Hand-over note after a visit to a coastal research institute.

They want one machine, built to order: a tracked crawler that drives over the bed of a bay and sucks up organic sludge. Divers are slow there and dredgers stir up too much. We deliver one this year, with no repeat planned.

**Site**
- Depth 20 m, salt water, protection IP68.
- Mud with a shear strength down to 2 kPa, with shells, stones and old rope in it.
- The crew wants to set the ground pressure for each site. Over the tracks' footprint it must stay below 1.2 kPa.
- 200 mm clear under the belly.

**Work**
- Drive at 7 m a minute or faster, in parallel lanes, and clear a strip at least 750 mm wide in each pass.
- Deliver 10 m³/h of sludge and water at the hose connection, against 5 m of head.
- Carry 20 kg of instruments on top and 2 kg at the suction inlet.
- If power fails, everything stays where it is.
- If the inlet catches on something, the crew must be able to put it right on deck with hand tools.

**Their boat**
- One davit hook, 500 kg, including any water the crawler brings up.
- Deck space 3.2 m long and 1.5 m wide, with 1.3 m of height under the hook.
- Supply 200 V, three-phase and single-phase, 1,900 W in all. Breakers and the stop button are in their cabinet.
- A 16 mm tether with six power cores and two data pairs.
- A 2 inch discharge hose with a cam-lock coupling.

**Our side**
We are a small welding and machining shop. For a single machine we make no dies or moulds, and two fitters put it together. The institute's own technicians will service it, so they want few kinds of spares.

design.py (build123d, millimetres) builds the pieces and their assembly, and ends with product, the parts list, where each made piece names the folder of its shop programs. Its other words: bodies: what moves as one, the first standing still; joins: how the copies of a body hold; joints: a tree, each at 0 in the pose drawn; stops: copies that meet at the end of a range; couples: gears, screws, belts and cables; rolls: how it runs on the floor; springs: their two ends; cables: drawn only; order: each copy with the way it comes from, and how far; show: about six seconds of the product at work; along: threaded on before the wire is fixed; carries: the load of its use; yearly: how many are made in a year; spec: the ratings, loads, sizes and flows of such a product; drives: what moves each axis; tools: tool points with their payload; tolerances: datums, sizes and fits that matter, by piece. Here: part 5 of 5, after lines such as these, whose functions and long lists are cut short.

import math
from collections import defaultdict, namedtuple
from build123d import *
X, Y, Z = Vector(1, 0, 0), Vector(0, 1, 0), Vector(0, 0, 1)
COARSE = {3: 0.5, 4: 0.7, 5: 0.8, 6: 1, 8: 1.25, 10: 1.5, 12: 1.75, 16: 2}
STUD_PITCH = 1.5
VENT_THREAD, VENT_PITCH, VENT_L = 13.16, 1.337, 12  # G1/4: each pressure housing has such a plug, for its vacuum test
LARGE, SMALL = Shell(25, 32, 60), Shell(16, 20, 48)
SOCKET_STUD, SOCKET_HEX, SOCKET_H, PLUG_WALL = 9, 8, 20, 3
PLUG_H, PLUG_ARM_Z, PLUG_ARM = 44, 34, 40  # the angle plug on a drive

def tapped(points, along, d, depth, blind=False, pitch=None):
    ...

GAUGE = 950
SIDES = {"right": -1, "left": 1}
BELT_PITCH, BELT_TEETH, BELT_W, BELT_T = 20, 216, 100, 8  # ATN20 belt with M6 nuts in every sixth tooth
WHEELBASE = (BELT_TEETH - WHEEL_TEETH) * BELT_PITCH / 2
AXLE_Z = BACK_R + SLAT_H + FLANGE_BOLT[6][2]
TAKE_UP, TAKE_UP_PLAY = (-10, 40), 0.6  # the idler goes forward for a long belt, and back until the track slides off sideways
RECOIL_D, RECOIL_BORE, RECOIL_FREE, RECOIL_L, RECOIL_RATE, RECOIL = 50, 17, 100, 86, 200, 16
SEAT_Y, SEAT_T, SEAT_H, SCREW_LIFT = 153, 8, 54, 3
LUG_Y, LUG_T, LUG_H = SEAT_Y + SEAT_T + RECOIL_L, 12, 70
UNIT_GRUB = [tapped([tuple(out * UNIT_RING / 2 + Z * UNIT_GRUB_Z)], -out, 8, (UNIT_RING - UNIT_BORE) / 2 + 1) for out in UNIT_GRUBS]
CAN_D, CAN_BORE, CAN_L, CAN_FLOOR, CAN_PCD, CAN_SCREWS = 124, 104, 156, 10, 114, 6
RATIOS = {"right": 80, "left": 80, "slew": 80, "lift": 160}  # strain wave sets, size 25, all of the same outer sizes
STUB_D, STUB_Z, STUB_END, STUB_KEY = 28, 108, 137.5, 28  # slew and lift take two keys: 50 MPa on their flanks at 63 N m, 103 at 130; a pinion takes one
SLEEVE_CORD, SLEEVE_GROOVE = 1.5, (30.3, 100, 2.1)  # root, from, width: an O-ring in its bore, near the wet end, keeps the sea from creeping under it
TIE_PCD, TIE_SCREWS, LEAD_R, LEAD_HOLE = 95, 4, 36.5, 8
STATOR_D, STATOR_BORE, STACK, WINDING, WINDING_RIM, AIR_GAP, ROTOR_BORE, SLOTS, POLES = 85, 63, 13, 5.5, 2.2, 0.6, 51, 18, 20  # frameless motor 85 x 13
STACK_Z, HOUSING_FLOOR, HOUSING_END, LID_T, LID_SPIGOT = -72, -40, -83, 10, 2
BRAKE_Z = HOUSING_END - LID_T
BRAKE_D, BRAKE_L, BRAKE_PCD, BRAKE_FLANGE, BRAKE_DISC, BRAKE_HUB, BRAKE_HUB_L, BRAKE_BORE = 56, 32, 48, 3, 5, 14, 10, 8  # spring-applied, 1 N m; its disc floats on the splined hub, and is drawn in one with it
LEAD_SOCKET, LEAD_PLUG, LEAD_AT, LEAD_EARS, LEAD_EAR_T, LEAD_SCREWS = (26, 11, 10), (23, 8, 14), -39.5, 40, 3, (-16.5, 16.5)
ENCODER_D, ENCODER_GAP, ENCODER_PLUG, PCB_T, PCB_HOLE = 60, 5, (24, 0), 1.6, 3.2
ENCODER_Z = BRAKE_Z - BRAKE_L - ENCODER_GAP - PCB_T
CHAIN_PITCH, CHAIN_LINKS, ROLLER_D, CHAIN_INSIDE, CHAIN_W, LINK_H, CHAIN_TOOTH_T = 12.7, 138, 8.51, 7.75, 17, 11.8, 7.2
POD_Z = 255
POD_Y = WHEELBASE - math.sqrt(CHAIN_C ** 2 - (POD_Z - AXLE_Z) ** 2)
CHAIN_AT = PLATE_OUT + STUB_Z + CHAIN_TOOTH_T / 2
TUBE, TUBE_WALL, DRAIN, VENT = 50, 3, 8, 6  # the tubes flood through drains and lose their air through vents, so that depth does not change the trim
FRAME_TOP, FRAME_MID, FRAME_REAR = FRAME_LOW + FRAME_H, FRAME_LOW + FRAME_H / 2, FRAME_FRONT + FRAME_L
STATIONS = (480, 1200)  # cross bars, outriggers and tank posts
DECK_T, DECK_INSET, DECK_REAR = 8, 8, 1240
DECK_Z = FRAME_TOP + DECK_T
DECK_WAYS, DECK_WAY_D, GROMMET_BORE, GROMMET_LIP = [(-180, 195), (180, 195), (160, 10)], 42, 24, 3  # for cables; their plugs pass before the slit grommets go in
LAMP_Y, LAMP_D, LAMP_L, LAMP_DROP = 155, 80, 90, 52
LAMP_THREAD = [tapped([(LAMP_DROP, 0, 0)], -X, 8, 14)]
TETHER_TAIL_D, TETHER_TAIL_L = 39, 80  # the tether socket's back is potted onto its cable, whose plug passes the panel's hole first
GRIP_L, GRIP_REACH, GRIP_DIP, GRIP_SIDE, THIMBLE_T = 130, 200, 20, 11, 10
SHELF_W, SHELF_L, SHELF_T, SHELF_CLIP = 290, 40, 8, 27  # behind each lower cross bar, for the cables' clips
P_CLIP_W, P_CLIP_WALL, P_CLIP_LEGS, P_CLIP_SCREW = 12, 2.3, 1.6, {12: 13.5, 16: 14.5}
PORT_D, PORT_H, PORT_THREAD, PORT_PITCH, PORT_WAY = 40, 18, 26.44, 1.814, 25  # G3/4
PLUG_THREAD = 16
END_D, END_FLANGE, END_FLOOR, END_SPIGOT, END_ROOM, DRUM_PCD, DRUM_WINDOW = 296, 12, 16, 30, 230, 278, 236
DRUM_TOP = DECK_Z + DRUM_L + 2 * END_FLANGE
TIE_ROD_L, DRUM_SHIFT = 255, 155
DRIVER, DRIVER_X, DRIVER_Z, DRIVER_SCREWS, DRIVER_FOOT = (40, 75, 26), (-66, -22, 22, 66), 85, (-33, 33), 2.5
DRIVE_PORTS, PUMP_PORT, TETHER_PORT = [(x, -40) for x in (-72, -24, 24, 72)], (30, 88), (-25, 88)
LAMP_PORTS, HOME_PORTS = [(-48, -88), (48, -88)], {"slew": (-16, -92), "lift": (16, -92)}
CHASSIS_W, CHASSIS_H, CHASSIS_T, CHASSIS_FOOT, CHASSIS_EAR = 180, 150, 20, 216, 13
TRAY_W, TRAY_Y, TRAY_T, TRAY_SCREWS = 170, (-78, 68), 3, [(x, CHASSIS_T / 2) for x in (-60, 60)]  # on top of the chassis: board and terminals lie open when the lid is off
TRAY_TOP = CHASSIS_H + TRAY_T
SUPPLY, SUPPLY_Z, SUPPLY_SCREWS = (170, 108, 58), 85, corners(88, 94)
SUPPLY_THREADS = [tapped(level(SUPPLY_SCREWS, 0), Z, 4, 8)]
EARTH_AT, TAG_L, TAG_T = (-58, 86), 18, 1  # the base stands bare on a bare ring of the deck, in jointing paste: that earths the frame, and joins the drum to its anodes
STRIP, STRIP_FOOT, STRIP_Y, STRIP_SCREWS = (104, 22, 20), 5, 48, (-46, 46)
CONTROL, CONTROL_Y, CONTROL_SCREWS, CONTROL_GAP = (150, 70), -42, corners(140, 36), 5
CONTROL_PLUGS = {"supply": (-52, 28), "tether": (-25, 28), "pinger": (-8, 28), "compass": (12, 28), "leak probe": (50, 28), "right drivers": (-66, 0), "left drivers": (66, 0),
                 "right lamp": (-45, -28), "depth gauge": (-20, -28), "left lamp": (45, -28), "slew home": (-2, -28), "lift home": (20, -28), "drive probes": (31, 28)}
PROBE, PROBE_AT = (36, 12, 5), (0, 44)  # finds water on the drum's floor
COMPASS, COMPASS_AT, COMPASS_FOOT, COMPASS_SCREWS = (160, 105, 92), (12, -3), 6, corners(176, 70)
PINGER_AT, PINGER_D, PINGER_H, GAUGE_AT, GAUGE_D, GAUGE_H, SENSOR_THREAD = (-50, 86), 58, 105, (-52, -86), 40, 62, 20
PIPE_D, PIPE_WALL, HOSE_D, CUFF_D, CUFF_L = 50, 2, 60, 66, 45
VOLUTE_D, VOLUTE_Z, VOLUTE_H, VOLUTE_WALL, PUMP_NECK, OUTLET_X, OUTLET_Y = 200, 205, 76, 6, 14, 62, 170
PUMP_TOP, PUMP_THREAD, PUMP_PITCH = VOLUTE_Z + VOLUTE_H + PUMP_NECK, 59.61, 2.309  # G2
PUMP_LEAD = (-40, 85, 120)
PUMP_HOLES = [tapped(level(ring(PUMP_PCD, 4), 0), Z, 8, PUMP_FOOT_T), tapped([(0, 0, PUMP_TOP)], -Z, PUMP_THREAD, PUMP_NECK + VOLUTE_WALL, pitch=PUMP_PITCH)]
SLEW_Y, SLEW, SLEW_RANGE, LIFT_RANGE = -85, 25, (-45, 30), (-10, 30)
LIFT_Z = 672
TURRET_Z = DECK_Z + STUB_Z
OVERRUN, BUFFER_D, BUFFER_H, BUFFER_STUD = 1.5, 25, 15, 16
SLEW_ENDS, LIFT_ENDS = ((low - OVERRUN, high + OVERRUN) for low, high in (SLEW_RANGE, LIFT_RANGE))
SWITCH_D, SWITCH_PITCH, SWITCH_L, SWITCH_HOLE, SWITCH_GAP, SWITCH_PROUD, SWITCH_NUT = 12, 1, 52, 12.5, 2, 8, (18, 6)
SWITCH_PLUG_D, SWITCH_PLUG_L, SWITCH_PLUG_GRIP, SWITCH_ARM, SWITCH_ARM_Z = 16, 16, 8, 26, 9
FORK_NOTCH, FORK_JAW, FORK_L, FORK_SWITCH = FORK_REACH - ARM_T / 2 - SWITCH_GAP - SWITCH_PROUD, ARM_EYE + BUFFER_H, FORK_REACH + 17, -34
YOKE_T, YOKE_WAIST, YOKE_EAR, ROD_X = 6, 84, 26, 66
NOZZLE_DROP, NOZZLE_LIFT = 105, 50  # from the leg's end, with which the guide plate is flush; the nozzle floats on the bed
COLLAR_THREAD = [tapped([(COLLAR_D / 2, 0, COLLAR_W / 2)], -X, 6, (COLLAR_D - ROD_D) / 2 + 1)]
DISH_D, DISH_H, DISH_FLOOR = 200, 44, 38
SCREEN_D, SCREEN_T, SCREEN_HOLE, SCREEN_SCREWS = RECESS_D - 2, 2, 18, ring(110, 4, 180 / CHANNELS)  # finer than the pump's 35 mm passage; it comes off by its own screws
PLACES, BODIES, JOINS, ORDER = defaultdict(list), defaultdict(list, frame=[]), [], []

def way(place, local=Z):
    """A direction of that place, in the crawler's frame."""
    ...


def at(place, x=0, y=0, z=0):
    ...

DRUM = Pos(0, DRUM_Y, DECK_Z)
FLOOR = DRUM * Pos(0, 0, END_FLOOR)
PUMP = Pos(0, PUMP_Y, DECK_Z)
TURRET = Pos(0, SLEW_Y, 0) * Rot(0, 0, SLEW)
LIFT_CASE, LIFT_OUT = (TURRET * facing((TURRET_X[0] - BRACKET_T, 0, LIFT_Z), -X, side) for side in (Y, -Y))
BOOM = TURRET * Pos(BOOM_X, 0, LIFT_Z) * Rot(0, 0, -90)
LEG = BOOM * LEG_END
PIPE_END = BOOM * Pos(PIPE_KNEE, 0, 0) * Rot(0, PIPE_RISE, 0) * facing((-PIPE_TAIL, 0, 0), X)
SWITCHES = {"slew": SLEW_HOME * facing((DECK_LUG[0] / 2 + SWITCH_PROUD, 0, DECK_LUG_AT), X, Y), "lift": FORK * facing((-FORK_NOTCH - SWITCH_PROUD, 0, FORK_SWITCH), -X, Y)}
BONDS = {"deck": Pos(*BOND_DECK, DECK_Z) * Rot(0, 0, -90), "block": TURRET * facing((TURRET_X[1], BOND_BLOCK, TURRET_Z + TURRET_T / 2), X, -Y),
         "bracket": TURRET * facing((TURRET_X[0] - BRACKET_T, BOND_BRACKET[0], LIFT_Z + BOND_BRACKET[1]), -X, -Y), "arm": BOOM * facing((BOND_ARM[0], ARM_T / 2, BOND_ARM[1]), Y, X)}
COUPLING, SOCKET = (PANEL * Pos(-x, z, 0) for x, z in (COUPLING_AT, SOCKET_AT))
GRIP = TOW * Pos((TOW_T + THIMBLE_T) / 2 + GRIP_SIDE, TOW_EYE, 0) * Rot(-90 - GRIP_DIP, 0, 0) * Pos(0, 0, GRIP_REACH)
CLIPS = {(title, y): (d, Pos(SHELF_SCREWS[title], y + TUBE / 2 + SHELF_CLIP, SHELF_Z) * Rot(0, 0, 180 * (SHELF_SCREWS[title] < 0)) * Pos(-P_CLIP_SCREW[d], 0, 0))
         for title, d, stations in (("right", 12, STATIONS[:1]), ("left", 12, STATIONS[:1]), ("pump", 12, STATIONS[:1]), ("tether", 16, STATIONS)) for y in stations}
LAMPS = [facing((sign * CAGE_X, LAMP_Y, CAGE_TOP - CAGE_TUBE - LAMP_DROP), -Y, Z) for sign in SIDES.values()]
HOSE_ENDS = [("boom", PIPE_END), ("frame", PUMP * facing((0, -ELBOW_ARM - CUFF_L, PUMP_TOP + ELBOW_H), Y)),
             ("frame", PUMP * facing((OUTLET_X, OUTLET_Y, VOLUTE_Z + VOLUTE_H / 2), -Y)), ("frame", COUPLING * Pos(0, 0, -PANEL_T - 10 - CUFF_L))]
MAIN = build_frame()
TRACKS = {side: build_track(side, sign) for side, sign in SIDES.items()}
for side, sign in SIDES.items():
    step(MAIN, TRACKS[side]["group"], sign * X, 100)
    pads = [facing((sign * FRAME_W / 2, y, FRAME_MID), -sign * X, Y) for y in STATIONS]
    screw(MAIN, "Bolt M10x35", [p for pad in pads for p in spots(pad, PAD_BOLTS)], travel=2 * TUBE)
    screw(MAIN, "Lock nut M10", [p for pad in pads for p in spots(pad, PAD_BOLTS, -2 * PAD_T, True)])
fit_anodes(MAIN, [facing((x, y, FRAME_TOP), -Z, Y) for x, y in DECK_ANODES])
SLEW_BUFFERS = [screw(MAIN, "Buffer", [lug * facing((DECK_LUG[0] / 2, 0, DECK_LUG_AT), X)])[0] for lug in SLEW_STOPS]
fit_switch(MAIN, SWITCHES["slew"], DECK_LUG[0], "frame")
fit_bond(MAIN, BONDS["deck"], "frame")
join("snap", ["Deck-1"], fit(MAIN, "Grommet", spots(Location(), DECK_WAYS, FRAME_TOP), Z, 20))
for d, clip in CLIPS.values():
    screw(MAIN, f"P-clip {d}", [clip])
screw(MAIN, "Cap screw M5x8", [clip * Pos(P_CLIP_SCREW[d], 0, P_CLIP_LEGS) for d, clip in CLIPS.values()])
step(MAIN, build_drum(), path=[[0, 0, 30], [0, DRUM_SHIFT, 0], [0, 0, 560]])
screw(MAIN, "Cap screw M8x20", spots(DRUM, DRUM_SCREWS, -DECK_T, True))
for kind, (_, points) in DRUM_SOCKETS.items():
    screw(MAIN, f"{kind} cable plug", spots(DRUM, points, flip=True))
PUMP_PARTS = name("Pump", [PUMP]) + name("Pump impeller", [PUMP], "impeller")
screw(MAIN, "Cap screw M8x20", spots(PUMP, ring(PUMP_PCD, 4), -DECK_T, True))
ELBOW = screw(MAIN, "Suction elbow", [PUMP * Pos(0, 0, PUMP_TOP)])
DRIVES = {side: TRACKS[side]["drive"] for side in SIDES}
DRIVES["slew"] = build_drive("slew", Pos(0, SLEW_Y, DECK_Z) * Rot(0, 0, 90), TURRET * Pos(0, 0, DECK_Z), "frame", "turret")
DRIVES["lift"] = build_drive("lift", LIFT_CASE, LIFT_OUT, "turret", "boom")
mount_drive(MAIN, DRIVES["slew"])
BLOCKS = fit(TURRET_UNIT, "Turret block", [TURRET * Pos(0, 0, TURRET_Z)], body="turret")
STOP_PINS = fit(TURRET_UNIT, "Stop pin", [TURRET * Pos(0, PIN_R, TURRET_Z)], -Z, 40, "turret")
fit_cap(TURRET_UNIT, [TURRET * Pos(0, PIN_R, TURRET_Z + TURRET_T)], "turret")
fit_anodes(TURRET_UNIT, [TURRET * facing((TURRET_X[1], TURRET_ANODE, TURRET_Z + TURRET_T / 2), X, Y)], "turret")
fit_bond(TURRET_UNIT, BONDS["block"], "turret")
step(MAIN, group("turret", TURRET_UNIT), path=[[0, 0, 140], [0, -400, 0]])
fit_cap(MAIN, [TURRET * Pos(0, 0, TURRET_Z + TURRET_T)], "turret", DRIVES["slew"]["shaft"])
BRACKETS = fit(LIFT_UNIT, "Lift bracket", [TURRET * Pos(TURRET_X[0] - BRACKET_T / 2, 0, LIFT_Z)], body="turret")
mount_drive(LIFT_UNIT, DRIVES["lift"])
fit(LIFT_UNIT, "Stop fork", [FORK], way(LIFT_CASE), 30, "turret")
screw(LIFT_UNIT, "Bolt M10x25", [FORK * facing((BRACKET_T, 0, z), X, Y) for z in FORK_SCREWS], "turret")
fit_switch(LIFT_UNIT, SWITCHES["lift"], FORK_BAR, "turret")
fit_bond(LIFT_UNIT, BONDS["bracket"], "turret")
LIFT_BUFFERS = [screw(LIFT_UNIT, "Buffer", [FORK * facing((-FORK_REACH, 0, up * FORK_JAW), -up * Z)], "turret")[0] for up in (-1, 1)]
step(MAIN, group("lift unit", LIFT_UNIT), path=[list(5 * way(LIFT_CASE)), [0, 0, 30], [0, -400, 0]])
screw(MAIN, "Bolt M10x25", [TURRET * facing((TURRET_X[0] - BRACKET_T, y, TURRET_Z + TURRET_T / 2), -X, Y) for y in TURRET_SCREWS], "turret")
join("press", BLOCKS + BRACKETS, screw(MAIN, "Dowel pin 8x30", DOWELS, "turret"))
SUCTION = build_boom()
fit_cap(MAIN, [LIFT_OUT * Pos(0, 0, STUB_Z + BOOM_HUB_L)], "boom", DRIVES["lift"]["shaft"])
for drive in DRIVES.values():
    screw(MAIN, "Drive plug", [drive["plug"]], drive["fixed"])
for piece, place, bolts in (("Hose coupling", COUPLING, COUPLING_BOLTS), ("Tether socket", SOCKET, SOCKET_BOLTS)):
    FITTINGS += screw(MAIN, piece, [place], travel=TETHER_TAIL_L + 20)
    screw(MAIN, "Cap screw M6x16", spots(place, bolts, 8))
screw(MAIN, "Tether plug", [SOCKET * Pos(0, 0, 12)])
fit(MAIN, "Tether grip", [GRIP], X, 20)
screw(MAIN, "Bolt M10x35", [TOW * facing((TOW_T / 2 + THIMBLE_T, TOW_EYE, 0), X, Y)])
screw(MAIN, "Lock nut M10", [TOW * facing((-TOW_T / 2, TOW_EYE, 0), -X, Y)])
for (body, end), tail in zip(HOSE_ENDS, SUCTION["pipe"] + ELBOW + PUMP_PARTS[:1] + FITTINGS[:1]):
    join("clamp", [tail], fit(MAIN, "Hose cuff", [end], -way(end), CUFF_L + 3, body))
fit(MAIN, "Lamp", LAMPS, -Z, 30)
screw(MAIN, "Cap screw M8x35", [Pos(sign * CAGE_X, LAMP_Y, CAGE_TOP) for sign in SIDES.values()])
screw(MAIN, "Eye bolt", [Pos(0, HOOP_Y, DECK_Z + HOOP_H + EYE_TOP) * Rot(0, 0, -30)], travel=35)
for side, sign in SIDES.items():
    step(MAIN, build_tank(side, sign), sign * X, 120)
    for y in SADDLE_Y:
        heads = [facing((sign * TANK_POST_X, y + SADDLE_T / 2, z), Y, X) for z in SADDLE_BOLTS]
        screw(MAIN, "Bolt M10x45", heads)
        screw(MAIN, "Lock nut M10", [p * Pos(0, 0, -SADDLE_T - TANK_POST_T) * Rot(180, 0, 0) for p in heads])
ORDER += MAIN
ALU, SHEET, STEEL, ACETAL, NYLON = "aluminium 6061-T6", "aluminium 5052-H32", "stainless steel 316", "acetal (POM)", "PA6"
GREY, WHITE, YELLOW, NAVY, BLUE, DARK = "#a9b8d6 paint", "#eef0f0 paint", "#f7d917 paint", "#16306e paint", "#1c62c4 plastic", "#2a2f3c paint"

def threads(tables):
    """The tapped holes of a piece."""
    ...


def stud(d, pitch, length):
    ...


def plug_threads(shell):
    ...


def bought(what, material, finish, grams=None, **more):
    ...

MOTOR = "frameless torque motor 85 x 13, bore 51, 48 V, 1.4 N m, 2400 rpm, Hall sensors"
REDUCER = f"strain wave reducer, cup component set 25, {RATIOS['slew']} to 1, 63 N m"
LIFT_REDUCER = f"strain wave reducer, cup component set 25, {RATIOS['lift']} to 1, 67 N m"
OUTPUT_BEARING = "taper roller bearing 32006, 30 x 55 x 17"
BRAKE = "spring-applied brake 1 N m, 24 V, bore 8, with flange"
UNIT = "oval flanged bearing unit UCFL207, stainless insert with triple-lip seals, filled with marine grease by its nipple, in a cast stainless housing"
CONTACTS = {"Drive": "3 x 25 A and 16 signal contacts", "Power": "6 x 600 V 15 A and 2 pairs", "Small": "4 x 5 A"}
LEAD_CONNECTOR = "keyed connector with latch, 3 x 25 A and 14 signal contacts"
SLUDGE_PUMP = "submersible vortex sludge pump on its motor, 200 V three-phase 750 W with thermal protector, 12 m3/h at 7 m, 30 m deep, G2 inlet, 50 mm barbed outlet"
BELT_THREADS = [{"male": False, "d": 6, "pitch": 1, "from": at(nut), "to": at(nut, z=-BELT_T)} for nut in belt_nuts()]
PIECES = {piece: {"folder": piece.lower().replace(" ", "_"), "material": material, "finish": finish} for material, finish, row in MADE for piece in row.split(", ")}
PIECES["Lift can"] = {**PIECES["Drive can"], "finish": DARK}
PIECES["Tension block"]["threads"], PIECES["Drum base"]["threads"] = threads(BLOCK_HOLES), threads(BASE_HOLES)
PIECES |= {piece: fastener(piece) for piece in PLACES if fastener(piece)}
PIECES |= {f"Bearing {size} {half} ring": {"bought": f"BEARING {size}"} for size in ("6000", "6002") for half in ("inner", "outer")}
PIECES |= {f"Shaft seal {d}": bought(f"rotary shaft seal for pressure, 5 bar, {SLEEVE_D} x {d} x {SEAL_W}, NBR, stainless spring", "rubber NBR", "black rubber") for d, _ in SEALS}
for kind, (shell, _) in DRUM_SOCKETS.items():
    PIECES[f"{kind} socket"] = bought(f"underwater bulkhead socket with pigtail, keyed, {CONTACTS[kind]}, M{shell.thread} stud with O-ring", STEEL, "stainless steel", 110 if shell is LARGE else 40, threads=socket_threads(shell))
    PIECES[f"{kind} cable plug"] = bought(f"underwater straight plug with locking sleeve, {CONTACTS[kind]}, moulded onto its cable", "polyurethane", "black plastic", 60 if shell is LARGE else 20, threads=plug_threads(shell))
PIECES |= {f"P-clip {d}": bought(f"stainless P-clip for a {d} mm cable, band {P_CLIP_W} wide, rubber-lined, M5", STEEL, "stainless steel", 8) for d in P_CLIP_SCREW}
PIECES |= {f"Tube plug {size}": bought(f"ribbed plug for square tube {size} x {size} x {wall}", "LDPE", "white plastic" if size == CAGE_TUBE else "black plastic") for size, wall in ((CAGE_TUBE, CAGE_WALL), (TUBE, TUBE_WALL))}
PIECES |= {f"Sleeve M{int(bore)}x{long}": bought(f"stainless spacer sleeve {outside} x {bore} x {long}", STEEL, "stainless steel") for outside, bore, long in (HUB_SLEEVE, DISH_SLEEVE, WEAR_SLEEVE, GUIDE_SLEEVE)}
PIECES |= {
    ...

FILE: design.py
    "Motor rotor": bought(MOTOR, "steel ring with neodymium magnets", "nickel", 120),
    "Circular spline": bought(REDUCER, "cast iron", "grey steel", 210),
    "Flexspline": bought(REDUCER, "alloy steel", "bright steel", 84),
    "Wave generator": bought(REDUCER, "bearing steel", "bright steel", 126),
    "Lift circular spline": bought(LIFT_REDUCER, "cast iron", "grey steel", 210),
    "Lift flexspline": bought(LIFT_REDUCER, "alloy steel", "bright steel", 84),
    "Lift wave generator": bought(LIFT_REDUCER, "bearing steel", "bright steel", 126),
    "Cap screw M4x16": bought("ISO4762 M4x16", "alloy steel 42CrMo4", "blackened steel"),  # class 12.9, dry inside the drives
    "Bearing 32006 cone": bought(OUTPUT_BEARING, "bearing steel 100Cr6", "bright steel", 114),  # packed with the reducer's grease
    "Bearing 32006 cup": bought(OUTPUT_BEARING, "bearing steel 100Cr6", "bright steel", 56),
    "Generator spacer": bought("precision spacer ring 15 x 19 x 3", STEEL, "stainless steel"),
    "Key 8x63": bought("parallel key DIN6885 AB 8x63, one end square, 450 MPa yield", "duplex stainless steel 1.4462", "stainless steel"),
    "Wave spring": bought("wave washer for preloading a 26 mm ball bearing, 2 high, 40 N at 1", "spring steel", "blackened steel", 1),
    "Drive plug": bought(f"underwater angle plug with locking sleeve, {CONTACTS['Drive']}, moulded onto its cable", "polyurethane", "black plastic", 70, threads=plug_threads(LARGE)),
    "Lead socket": bought(f"{LEAD_CONNECTOR}, screw-on socket", "PBT-GF30 V0", "black plastic", 8),
    "Lead plug": bought(f"{LEAD_CONNECTOR}, cable plug", "PBT-GF30 V0", "grey plastic", 6),
    "Home switch": bought("underwater inductive proximity switch M12 x 1, 24 V PNP, 4 mm on all metals, 10 bar, with M12 connector", STEEL, "stainless steel", 30, threads=stud(SWITCH_D, SWITCH_PITCH, SWITCH_L)),
    "Switch plug": bought("underwater angle plug M12 with coupling nut and O-ring, 4 x 4 A, 10 bar, moulded onto its cable", "polyurethane", "black plastic", 12,
                          threads=threads([tapped([(0, 0, 0)], -Z, SWITCH_D, SWITCH_PLUG_GRIP, pitch=SWITCH_PITCH)])),
    "Bonding eye": bought("eye M5, swaged onto its 3 mm stainless bonding wire", STEEL, "stainless steel"),
    "Switch nut": bought("thin hexagon nut ISO8675 M12 x 1, A4", STEEL, "stainless steel", threads=threads([tapped([(0, 0, 0)], Z, SWITCH_D, SWITCH_NUT[1], pitch=SWITCH_PITCH)])),
    "Buffer": bought(f"rubber buffer {BUFFER_D} x {BUFFER_H}, 70 Shore A, with stainless M8 stud", "rubber CR", "black rubber", 20, threads=stud(8, COARSE[8], BUFFER_STUD)),
    "Recoil spring": bought(f"polyurethane compression spring ISO10069, {RECOIL_D} x {RECOIL_BORE}, free length {RECOIL_FREE}, 80 Shore A, {RECOIL_RATE} N/mm", "polyurethane", "black plastic", 210),
    "Vent plug": bought("screw plug DIN910 G1/4 with captive NBR seal", STEEL, "stainless steel", 25, threads=stud(VENT_THREAD, VENT_PITCH, VENT_L)),
    "Tether grip": bought("stocking grip for 15 to 18 mm cable, with rope and solid thimble, 3 kN", STEEL, "grey steel", 120),
    "Brake": bought(BRAKE, "mild steel S235", "zinc steel", 350),
    "Brake disc": bought(BRAKE, "steel hub, aluminium disc with linings", "black plastic", 25),
    "Encoder magnet": {"bought": "MAGNET 6x2.5"},
    "Spacer M3x5": bought("spacer sleeve 6 x 3.2 x 5", "brass", "nickel"),
    "End washer": bought("mudguard washer 3.2 x 15 x 1.5, A4", STEEL, "stainless steel"),
    "Sleeve O-ring": bought(f"ORING {STUB_D}x{SLEEVE_CORD}", "rubber NBR", "black rubber"),
    "Drive O-ring": bought("ORING 98x3.5", "rubber NBR", "black rubber"),
    "Drum O-ring": bought("ORING 243x3.5", "rubber NBR", "black rubber"),
    "Flange unit": bought(UNIT, "stainless steel 304", "grey steel", 1030),
    "Flange unit ring": bought(UNIT, "stainless steel 420", "stainless steel", 216, threads=threads(UNIT_GRUB)),
    "Pinion": bought("stainless sprocket 08B-1, 15 teeth, bore 28, keyway 8", "stainless steel 304", "stainless steel", 290),
    "Chain wheel": bought("stainless sprocket 08B-1, 60 teeth, bore 30, two keyways 8", "stainless steel 304", "stainless steel", 2900),
    "Chain": bought(f"high-strength stainless roller chain 08B-1, simplex, {CHAIN_LINKS} pitches, 3.6 kN working load", "precipitation-hardened stainless steel", "grey steel", 1200),
    "Track belt": bought(f"timing belt ATN20, {BELT_W} wide, endless, {BELT_TEETH} teeth, with stainless M6 insert nuts", "polyurethane with stainless cords and inserts", "black rubber", 4100, flexible=True, threads=BELT_THREADS),
    "Anode": bought("zinc hull anode 110 x 40 x 20, bolt-on", "zinc", "zinc", 530),
    "Tank plug": bought("screw plug DIN910 G3/4 with captive NBR seal", STEEL, YELLOW, 110, threads=stud(PORT_THREAD, PORT_PITCH, PLUG_THREAD)),
    "Eye bolt": bought("eye bolt DIN580 M20, 1200 kg, stainless A4", STEEL, "grey steel", 450, threads=stud(20, 2.5, 30)),
    "Tie rod": bought(f"ROD M8x{TIE_ROD_L}", STEEL, "stainless steel"),
    "Power supply": bought("potted power supply 200 V ac to 48 V 15 A and 24 V 4 A, fused", "aluminium case", "aluminium", 1500, threads=threads(SUPPLY_THREADS)),
    "Servo driver": bought("brushless servo driver 48 V 10 A, 20 A peak, RS-485, Hall and encoder inputs with a 5 V 0.25 A supply, brake output", "aluminium case", "black plastic", 110),
    "Terminal strip": bought("barrier terminal strip with clip-on cover, 8 ways, 600 V 20 A", "PBT-GF30 V0", "black plastic", 70),
    "Earth tag": bought("crimp ring terminal M5 for the earth wires, tinned", "copper", "tin"),
    "Grommet": bought(f"snap-in sleeve grommet, slit, for a {DECK_WAY_D} mm hole in {DECK_T} mm plate", "rubber EPDM", "black rubber"),
    "Leak probe": bought("leak probe with two electrodes in a sponge, stick-on", "PBT-GF30", "blue plastic", 5),
    "Compass": bought("subsea compass and tilt sensor 24 V 2 W, RS-485, with face seal", "aluminium case", "#d2201e paint", 1400),
    "Pinger": bought("acoustic positioning pinger 24 V 3 W, M20 bulkhead stud with O-ring", "polyurethane", "#f29a16 plastic", 380, threads=stud(SENSOR_THREAD, STUD_PITCH, 12)),
    "Depth gauge": bought("depth transmitter 0 to 4 bar, 4 to 20 mA, M20 bulkhead stud with O-ring", "polyurethane", "#f29a16 plastic", 160, threads=stud(SENSOR_THREAD, STUD_PITCH, 12)),
    "Lamp": bought("underwater LED lamp 24 V 15 W, 100 m", "aluminium case", YELLOW, 520, threads=threads(LAMP_THREAD)),
    "Pump": bought(SLUDGE_PUMP, "stainless steel 304", WHITE, 13500, threads=threads(PUMP_HOLES)),
    "Pump impeller": bought(SLUDGE_PUMP, "stainless steel 304", "stainless steel", 1100),
    "Suction elbow": bought("hose elbow G2 male, 50 mm barbed tail", "PP", BLUE, 300, threads=stud(PUMP_THREAD, PUMP_PITCH, 18)),
    "Hose cuff": bought("soft hose cuff with band clamp, for 50 mm suction hose", "rubber NBR", "#dfe6ec plastic", 90),
    "Hose coupling": bought("cam-lock adapter 2 inch, flanged, with 50 mm barbed tail", ALU, "aluminium", 420),
    "Tether socket": bought(f"underwater flanged cable socket, {CONTACTS['Power']}, potted onto its cable", STEEL, "stainless steel", 520, threads=[{"male": True, "d": 36, "pitch": 2, "from": [0, 0, 30], "to": [0, 0, 12]}]),
    "Tether plug": bought("underwater cable plug with locking sleeve and strain relief", "polyurethane", "black plastic", 260, threads=threads([tapped([(0, 0, 0)], Z, 36, 18, pitch=2)])),
    "Guide bush": bought("slit clip bearing 10 x 12 for 6 mm plate, polymer", ACETAL, "white plastic", flexible=True),
    "Collar": bought("shaft collar DIN705 A 10, A4", STEEL, "stainless steel", threads=threads(COLLAR_THREAD)),
}


def hinge(title, on, moves, where, axis, **more):
    return {"name": title, "type": "hinge", "on": on, "moves": moves, "at": list(where), "axis": list(axis), **more}


JOINTS = [
    hinge("slew", "frame", "turret", at(TURRET, z=TURRET_Z), Z, range=SLEW_RANGE),
    hinge("lift", "turret", "boom", at(BOOM), -way(LIFT_OUT), range=LIFT_RANGE),
    {"name": "nozzle", "type": "slide", "on": "boom", "moves": "nozzle", "at": at(LEG), "axis": list(way(LEG)), "range": [0, NOZZLE_LIFT], "holds_by": "load"},
    hinge("pump", "frame", "impeller", at(PUMP, z=VOLUTE_Z), Z),
]
STOPS = [{"joint": "nozzle", "at": 0, "between": SUCTION["down"]}, {"joint": "nozzle", "at": NOZZLE_LIFT, "between": SUCTION["up"]}]
STOPS += [{"joint": "slew", "at": end, "between": STOP_PINS + [buffer]} for end, buffer in zip(SLEW_ENDS, SLEW_BUFFERS)]
STOPS += [{"joint": "lift", "at": end, "between": SUCTION["arm"] + [buffer]} for end, buffer in zip(LIFT_ENDS, LIFT_BUFFERS)]
COUPLES, SPRINGS = [], []
# A belt of nominal length stops its idler where it is drawn; the slots run 10 further forward, for a longer one
SLACKEN = (0, TAKE_UP[1])
for side, sign in SIDES.items():
    unit, track, middle, lead = TRACKS[side], f"{side} track", sign * GAUGE / 2, COARSE[12] / 360
    JOINTS += [
        hinge(track, "frame", track, (middle, WHEELBASE, AXLE_Z), X),
        hinge(f"{side} pinion", "frame", f"{side} pinion", (middle + sign * CHAIN_AT, POD_Y, POD_Z), X),
        {"name": f"{side} recoil", "type": "slide", "on": "frame", "moves": f"{side} recoil", "at": [middle, SEAT_Y, AXLE_Z], "axis": list(Y), "range": [0, RECOIL]},
        hinge(f"{side} tension screw", f"{side} recoil", f"{side} tension screw", (middle, SEAT_Y, AXLE_Z), Y, range=[-SLACKEN[1] / lead, 0], holds_by=unit["lock"]),  # the spring presses the seat on the nuts
        {"name": f"{side} take-up", "type": "slide", "on": f"{side} recoil", "moves": f"{side} take-up", "at": [middle, 0, AXLE_Z], "axis": list(Y), "range": SLACKEN},
    ]
    STOPS += [{"joint": f"{side} {joint}", "at": end, "between": unit[stop]} for joint, end, stop in (("take-up", 0, "taut"), ("take-up", SLACKEN[1], "slack"), ("recoil", 0, "taut"), ("recoil", RECOIL, "recoiled"))]
    SPRINGS.append({"copy": unit["spring"], "from": ["frame", [middle, LUG_Y, AXLE_Z]], "to": [f"{side} recoil", [middle, SEAT_Y + SEAT_T, AXLE_Z]]})
    COUPLES += [{"follows": f"{side} pinion", "drive": track, "between": unit["chain wheels"], "belt": unit["chain"]},
                {"follows": f"{side} take-up", "drive": f"{side} tension screw", "ratio": -lead, "between": unit["screw"]}]
    for sprocket, belt, idler, wheels in zip(unit["sprockets"], unit["belts"], unit["idlers"], unit["wheels"]):
        for body, copy, centre in [idler] + wheels:
            JOINTS.append(hinge(body, f"{side} take-up" if body == idler[0] else "frame", body, centre, X))
            COUPLES.append({"follows": body, "drive": track, "between": [copy, sprocket], "belt": belt})
for title, drive in DRIVES.items():
    output = next(joint for joint in JOINTS if joint["moves"] == drive["moving"])
    JOINTS.append(hinge(f"{title} rotor", drive["fixed"], f"{title} rotor", at(drive["case"], z=STACK_Z), output["axis"]))
    COUPLES.append({"follows": f"{title} rotor", "drive": output["name"], "ratio": -RATIOS[title], "between": drive["reducer"], "unit": True})


def run(body, place, *points):
    """Points of a cable in that frame, each with the way in which it passes."""
    return [[body, at(place, *p), list(way(place, Vector(d).normalized()))] for p, d in points]


def cable(d, finish, *runs):
    return {"d": d, "finish": finish, "through": [point for points in runs for point in points]}


def pair(d, apart, *runs, colours=("red plastic", "black plastic")):
    """Two wires side by side."""
    shifted = lambda way: [[body, list(Vector(point) + way * apart / 2), heading] for points in runs for body, point, heading in points]
    return [cable(d, colours[0], shifted(1)), cable(d, colours[1], shifted(-1))]


def from_drum(port, shell=LARGE):
    """Down from the plug under the drum."""
    return run("frame", DRUM, ((*port, -shell.plug_h), -Z))


def from_socket(port, aside=0):
    """Up from a socket's stud, inside the drum."""
    return run("frame", FLOOR, ((port[0] + aside, port[1], SOCKET_STUD - END_FLOOR), Z), ((port[0] + aside, port[1], 8), Z))


def up_through(grommet, x=0, y=0):
    return run("frame", grommet, ((x, y, -12), Z), ((x, y, DECK_T + 15), Z))


def into_switch(body, title):
    return run(body, SWITCHES[title], ((SWITCH_ARM, 0, -SWITCH_L - SWITCH_ARM_Z), -X))


def at_bond(body, title, heading):
    """At the barrel of that eye."""
    return run(body, BONDS[title], ((TAG_L, 0, 2.5), heading))


def into_plug(title):
    """Down into that plug of the control board."""
    x, y = CONTROL_PLUGS[title]
    return run("frame", FLOOR, ((x, CONTROL_Y + y, BOARD_TOP + 7), -Z))


def into_drive(drive):
    return run(drive["fixed"], drive["plug"], ((PLUG_ARM, 0, PLUG_ARM_Z), -X))


def through_clip(title, station=0):
    d, clip = CLIPS[title, STATIONS[station]]
    return [["frame", at(Pos(0, y, 0) * clip, z=d / 2 + P_CLIP_WALL), list(Y)] for y in (-SHELF_CLIP - TUBE / 2, P_CLIP_W)]


# Supply, by the tether (16 mm, 6 x 1.5 mm2 and 2 pairs) from the surface cabinet. That holds the isolating transformer, the insulation monitor,
# a 10 A breaker for each 200 V rail, and the latching stop button that opens the contactors of both:
#   200 V three-phase 4 A, on three cores: terminal strip, pump cable, pump; its starter and overload relay are in the cabinet.
#   200 V single-phase 5 A, on two cores: terminal strip, power supply with its own fuse. The earth cores end on their own stud in the drum's base, which earths the frame.
#   48 V 15 A, from the power supply, red and black: four servo drivers (10 A, 20 A peak), each by a 12 mm hybrid cable (3 x 2.5 mm2 and 16 signal wires) to the plug on its drive.
#   24 V 4 A, from the power supply, orange and blue: all four drivers, for the brakes on their brake outputs (0.4 A each), and the control board (2 A).
#   Control board: switches both lamps (0.6 A each) and the pinger; reads the depth gauge, the two home switches, and the leak probes of the drum and of each drive;
#   and joins drivers, compass and tether by RS-485. Bus and enable line run to each outer driver and on to the inner one; its lamp D2 is for service, with the lid off.
#   5 V 0.25 A, from each driver: that drive's Hall sensors and encoder board.
# Two bare wires bond deck to turret and turret to boom, each with slack for its joint's range.
# The suction hose is 1180 long, and arches freely between the hose rest and the cage's top: it keeps slack, and bends of three diameters or more, through both ranges.
HERE, PALE, BLACK, RAIL_24 = Location(), "#e4e6e2 plastic", "black rubber", ("orange plastic", "blue plastic")
DRIVER_LOW, DRIVER_HIGH = (DRIVER_Z + up * (DRIVER[1] / 2 - 9) for up in (-1, 1))
BOARD_TOP, STRIP_TOP, SUPPLY_TOP, SUPPLY_BACK = TRAY_TOP + CONTROL_GAP + PCB_T, TRAY_TOP + STRIP[2], SUPPLY_Z + SUPPLY[1] / 2, CHASSIS_T + SUPPLY[2] - 4
BOOM_WAY = Pos(*DECK_WAYS[2], FRAME_TOP)
CABLES = [
    cable(HOSE_D, "#dfe6ec plastic", run("boom", PIPE_END, ((0, 0, 0), -Z)), run("turret", HERE, ((-180, -123, 876), (-0.25, 0.72, 0.65))),
          run("frame", HERE, ((-163, 92, 974), (0.35, 1, 0.04)), ((-79, 260, 935), (0.42, 0.82, -0.38))), run("frame", HOSE_ENDS[1][1], ((0, 0, 0), Z))),
    cable(HOSE_D, "#dfe6ec plastic", run("frame", HOSE_ENDS[2][1], ((0, 0, 0), -Z)), run("frame", HOSE_ENDS[3][1], ((0, 0, 0), Z))),
    cable(16, BLACK, run("frame", SOCKET, ((0, 0, 112), Z)), run("frame", HERE, ((-81, 1758, 524), (0, 1, -1)), ((-83, 1776, 482), -Z), ((-87, 1794, 402), (0, 0.6, -1))), run("frame", GRIP, ((0, 0, 0), Z), ((0, 0, GRIP_L), Z)),
          run("frame", HERE, ((-300, 2480, 9), (-0.7, 1, 0)), ((-700, 2980, 9), (-0.6, 1, 0)))),
    cable(16, BLACK, from_drum(TETHER_PORT), through_clip("tether"), through_clip("tether", 1), run("frame", HERE, ((-60, 1395, 430), (-0.15, 0.7, 1.3))), run("frame", SOCKET, ((0, 0, -TETHER_TAIL_L), Z))),
    cable(12, BLACK, from_drum(PUMP_PORT), through_clip("pump"), run("frame", HERE, ((-20, 860, 340), Y), ((PUMP_LEAD[0], 945, 450), Z), ((PUMP_LEAD[0], 940, 500), Z)),
          run("frame", PUMP * Pos(PUMP_LEAD), ((0, -3, 0), -Y))),
    cable(12, BLACK, from_drum(DRIVE_PORTS[1]), run("frame", HERE, ((-15, 170, 295), (0, -1, -0.4))), into_drive(DRIVES["slew"])),
    cable(12, BLACK, from_drum(DRIVE_PORTS[2]), run("frame", HERE, ((80, 160, 315), (0.5, -1, 0))), up_through(BOOM_WAY, y=-4), run("turret", TURRET, ((168, -145, 606), Z)), into_drive(DRIVES["lift"])),
    cable(5, BLACK, from_drum(HOME_PORTS["slew"], SMALL), run("frame", HERE, ((60, 140, 355), (0.6, -1, 0))), up_through(BOOM_WAY, -4, 7), run("frame", HERE, ((145, 42, 512), (-0.8, 1, 0))), into_switch("frame", "slew")),
    cable(5, BLACK, from_drum(HOME_PORTS["lift"], SMALL), run("frame", HERE, ((85, 140, 345), (0.6, -1, 0))), up_through(BOOM_WAY, 4, 7),
          run("turret", TURRET, ((178, -62, 606), Z), ((183, 20, 665), Y), ((100, 95, 660), (-1, 0.45, 0)), ((-55, 145, LIFT_Z + FORK_SWITCH), -X)), into_switch("turret", "lift")),
    cable(3, "stainless steel", at_bond("frame", "deck", X), run("frame", HERE, ((122, -165, 510), (-0.1, -0.2, 1))), at_bond("turret", "block", -X)),
    cable(3, "stainless steel", at_bond("turret", "bracket", X), run("turret", TURRET, ((-85, -125, 625), (-1, 0, 0.6))), at_bond("boom", "arm", -X)),
]
for (side, sign), port, lamp_port, deck_way, lamp in zip(SIDES.items(), DRIVE_PORTS[::3], LAMP_PORTS, DECK_WAYS, LAMPS):
    CABLES += [
        cable(12, BLACK, from_drum(port), through_clip(side), run("frame", HERE, ((sign * 130, 840, 350), Y), ((sign * 215, POD_Y, 380), sign * X), ((sign * 268, POD_Y, 387), sign * X), ((sign * 307, POD_Y, 371), (sign, 0, -1))),
              into_drive(DRIVES[side])),
        *pair(2, 2.5 * X, from_socket(lamp_port), run("frame", FLOOR, ((*lamp_port, BOARD_TOP + 7), Z), ((lamp_port[0], lamp_port[1] + 9, BOARD_TOP + 16), Y)), into_plug(f"{side} lamp")),
        cable(8, PALE, from_drum(lamp_port, SMALL), run("frame", HERE, ((sign * 115, 208, 362), sign * X)), up_through(Pos(*deck_way, FRAME_TOP)),
              run("frame", HERE, ((sign * 222, 180, 760), Z)), run("frame", lamp, ((3 - LAMP_D / 2, 0, -10), X))),
    ]
for drive in DRIVES.values():  # the pigtail's slack lies coiled beside the brake; it is drawn without
    inside, start, beside = (drive["fixed"], drive["case"]), SOCKET_STUD - CAN_L, BRAKE_Z - LEAD_SOCKET[2] + 1.5
    CABLES += [
        cable(5, "grey plastic", run(*inside, ((LEAD_R, 0, start), Z), ((40, -14, -126), (0, -1, 0.3)), ((20, -38, -129), (-1, -0.35, 0)), ((0, LEAD_AT, BRAKE_Z - LEAD_EAR_T - LEAD_PLUG[2]), Z))),
        cable(4, "red plastic", run(*inside, ((LEAD_SOCKET[0] / 2, LEAD_AT, beside), X), ((38, -18, -109), (0.1, 1, 0)), ((LEAD_R, 0, BRAKE_Z), Z), ((LEAD_R, 0, STACK_Z - WINDING), Z))),  # phases and Hall sensors
        cable(2, "blue plastic", run(*inside, ((-LEAD_SOCKET[0] / 2, LEAD_AT, beside), -X), ((-38, -16, -108), Y), ((1 - BRAKE_D / 2, -4, -111), X))),
        cable(2, "white plastic", run(*inside, ((LEAD_SOCKET[0] / 2, LEAD_AT + 4, beside), X), ((34, -16, -120), (0.3, 1, -0.8)), ((ENCODER_PLUG[0] + 3, -2, ENCODER_Z + PCB_T + 2), -X))),
        cable(2, "green plastic", run(*inside, ((LEAD_R - 4, 5, start), Z), ((36, 24, start + 8), (-0.2, 1, 0))), run(drive["fixed"], drive["probe"], ((PROBE[0] / 2, 0, PROBE[2] / 2), -X))),
    ]
for port, x in zip(DRIVE_PORTS, DRIVER_X):  # each drive socket's pigtail goes to its driver, but for the leak probe's pair
    CABLES += [cable(8, "grey plastic", from_socket(port), run("frame", FLOOR, ((x, -13, DRIVER_LOW), Z))),
               cable(2, "green plastic", from_socket(port, 8), run("frame", FLOOR, ((32 + x / 11, TRAY_Y[0] - 6, CHASSIS_H), Z), ((32 + x / 11, CONTROL_Y - 10, BOARD_TOP + 24), Y)), into_plug("drive probes"))]
CABLES += [cable(3, "grey plastic", from_socket(port), run("frame", FLOOR, ((*port, BOARD_TOP + 7), Z), (((port[0] + CONTROL_PLUGS[f"{title} home"][0]) / 2, port[1] + 11, BOARD_TOP + 18), Y)), into_plug(f"{title} home"))
           for title, port in HOME_PORTS.items()]
MAINS, PHASES = [(-35, "brown plastic"), (-25, "blue plastic")], [(5, "red plastic"), (15, "white plastic"), (25, "black plastic")]
CABLES += [cable(2.5, finish, from_socket(port, x / 5), run("frame", FLOOR, ((x, port[1] - 2, STRIP_TOP - 4), Z), ((x, STRIP_Y + row + 17, STRIP_TOP + 17 - row), -Y), ((x, STRIP_Y + row, STRIP_TOP), -Z)))
           for port, cores, row in ((TETHER_PORT, MAINS + PHASES, -5), (PUMP_PORT, PHASES, 5)) for x, finish in cores]
CABLES += [cable(2.5, finish, run("frame", FLOOR, ((x, STRIP_Y + 5, STRIP_TOP), Z), ((x, STRIP_Y + 15, STRIP_TOP + 10), Y), ((x, SUPPLY_BACK, STRIP_TOP), -Z), ((x, SUPPLY_BACK, SUPPLY_TOP), -Z))) for x, finish in MAINS]
TO_EARTH = run("frame", FLOOR, ((EARTH_AT[0] + TAG_L, EARTH_AT[1], 2.5), -X))
CABLES += [cable(2.5, "green plastic", start, run("frame", FLOOR, *onward), TO_EARTH) for start, onward in (
    (from_socket(TETHER_PORT, 8), [((-6, 92, 22), X), ((5, 90, 13), -Z), ((-10, 76, 3), -X)]),
    (from_socket(PUMP_PORT, -8), [((8, 80, 21), -X)]),
    (run("frame", FLOOR, ((10, SUPPLY_BACK - 8, SUPPLY_Z - SUPPLY[1] / 2), -Z)), [((-14, 70, 12), -X)]))]

for side, sign in SIDES.items():  # 48 V and 24 V round the chassis' edges to the outer drivers, the bus from the control board, and all three on to the inner drivers
    edge, flank, between = sign * (CHASSIS_W / 2 + 10), sign * (DRIVER_X[-1] + DRIVER[0] / 2), sum(DRIVER_X[-2:]) / 2
    rail = lambda z: run("frame", FLOOR, ((sign * SUPPLY[0] / 2, CHASSIS_T + 14, z), sign * X), ((edge + sign * 7, CHASSIS_T / 2, z), -Y), ((flank, -12, z), -sign * X))
    jumper = lambda y, r: run("frame", FLOOR, ((sign * (between + r), y, DRIVER_HIGH), Z), ((sign * between, y, DRIVER_HIGH + r), -sign * X), ((sign * (between - r), y, DRIVER_HIGH), -Z))
    CABLES += [
        *pair(3.5, 5 * Z, rail(DRIVER_Z - 15)), *pair(2, 3 * Z, rail(DRIVER_Z + 2), colours=RAIL_24),
        cable(3, "grey plastic", run("frame", FLOOR, ((flank, -14, DRIVER_HIGH - 10), sign * X), ((edge, -35, BOARD_TOP), Z), ((sign * 82, CONTROL_Y, BOARD_TOP + 22), -sign * X)), into_plug(f"{side} drivers")),
        *pair(3, 4 * Y, jumper(-9, 14)), *pair(2, 2.5 * Y, jumper(-16, 10), colours=RAIL_24), cable(3, "grey plastic", jumper(-16, 26)),
    ]
CABLES += [*pair(2, 2.5 * X, run("frame", FLOOR, ((-64, SUPPLY_BACK, SUPPLY_TOP), Z), ((-64, SUPPLY_BACK, TRAY_TOP + 6), Z), ((-58, 20, BOARD_TOP + 25), -Y)), into_plug("supply"), colours=RAIL_24),
           cable(3, "grey plastic", from_socket(TETHER_PORT), run("frame", FLOOR, ((-15, TETHER_PORT[1], STRIP_TOP), Z), ((-18, 35, STRIP_TOP + 26), -Y)), into_plug("tether")),
           cable(2, "green plastic", run("frame", FLOOR, ((PROBE_AT[0] + PROBE[0] / 2, PROBE_AT[1], PROBE[2] / 2), X), ((80, 46, 16), (1, 0, 0.4)), ((98, 48, 50), Z), ((95, 40, TRAY_TOP), Z), ((75, 12, BOARD_TOP + 22), (-1, -1, 0))), into_plug("leak probe"))]
LID_UNDER = DRUM_TOP - DECK_Z - END_FLOOR
CABLES += [cable(3, "grey plastic", run("frame", FLOOR, ((*spot, LID_UNDER - deep), -Z), ((*spot, LID_UNDER - END_FLOOR), -Z)), into_plug(title))
           for title, spot, deep in (("compass", COMPASS_AT, 0), ("pinger", PINGER_AT, 12), ("depth gauge", GAUGE_AT, 12))]

product = {
    "name": "Tracked seabed sludge crawler",
    "yearly": 1,
    "pieces": PIECES,
    "bodies": dict(BODIES),
    "joins": JOINS,
    "joints": JOINTS,
    "stops": STOPS,
    "couples": COUPLES,
    "springs": SPRINGS,
    # Tracks: 63 N m x 4 x 0.95, and 2400 rpm / 320 gives 0.15 m/s. The drivers limit each peak, and the boom's speeds.
    # The lift's brake holds 160 N m, nearly three times the boom with its payload; the slew's slips at 80 N m, before a knock from the side bends the boom; a snag ahead shears the leg's screw.
    "drives": [*[{"joint": f"{side} track", "by": DRIVES[side]["motor"], "rated": 235, "peak": 300, "speed": 45, "brake": True} for side in SIDES],
               *[{"joint": axis, "by": DRIVES[axis]["motor"], "rated": rated, "peak": 130, "speed": 30, "brake": True} for axis, rated in (("slew", 63), ("lift", 67))],
               {"joint": "pump", "by": PUMP_PARTS, "rated": 2.5, "peak": 6, "speed": 17100, "brake": False}],
    "tools": [{"on": SUCTION["dish"], "at": at(LEG, z=-NOZZLE_DROP - YOKE_T - DISH_FLOOR), "payload_kg": 2}],
    "rolls": {"along": list(-Y), "wheels": [[f"{side} track", TRACKS[side]["sprockets"][1]] for side in SIDES]},  # it rolls on its slats, which these sprockets drive
    "cables": CABLES,
    "order": ORDER,
    "tolerances": {"together": [["Turret block", "Lift bracket"]]},  # their two dowel holes
    "carries": [{"on": ["Rack plate-1"], "newtons": 200}],
    "spec": {
        "grams": 280000,
        "volts": 200, "watts": 1900, "ip": 68,
        "loads": [{"on": "Eye bolt-1", "newtons": 9810, "way": [0, 0, 1]}],  # the davit's full 500 kg, doubled for the boat's heave
        "flows": [{"of": "water", "bar": 0.7, "in": at(LEG, z=5 - NOZZLE_DROP - YOKE_T - DISH_FLOOR), "out": at(COUPLING, z=50), "bore": SCREEN_HOLE}],
    },
    "show": [
        {"move": {"roll": 300, "slew": -SLEW}, "seconds": 2},
        {"move": {"lift": 24, "nozzle": 22, "pump": 720}, "seconds": 1},
        {"move": {"roll": 450, "slew": 28, "pump": 1800}, "seconds": 1.5, "steady": True},
        {"move": {"roll": 600, "slew": -42, "pump": 2880}, "seconds": 1.5, "steady": True},
        {"move": {"lift": -5, "nozzle": 0, "slew": 0}, "seconds": 1},
    ],
}
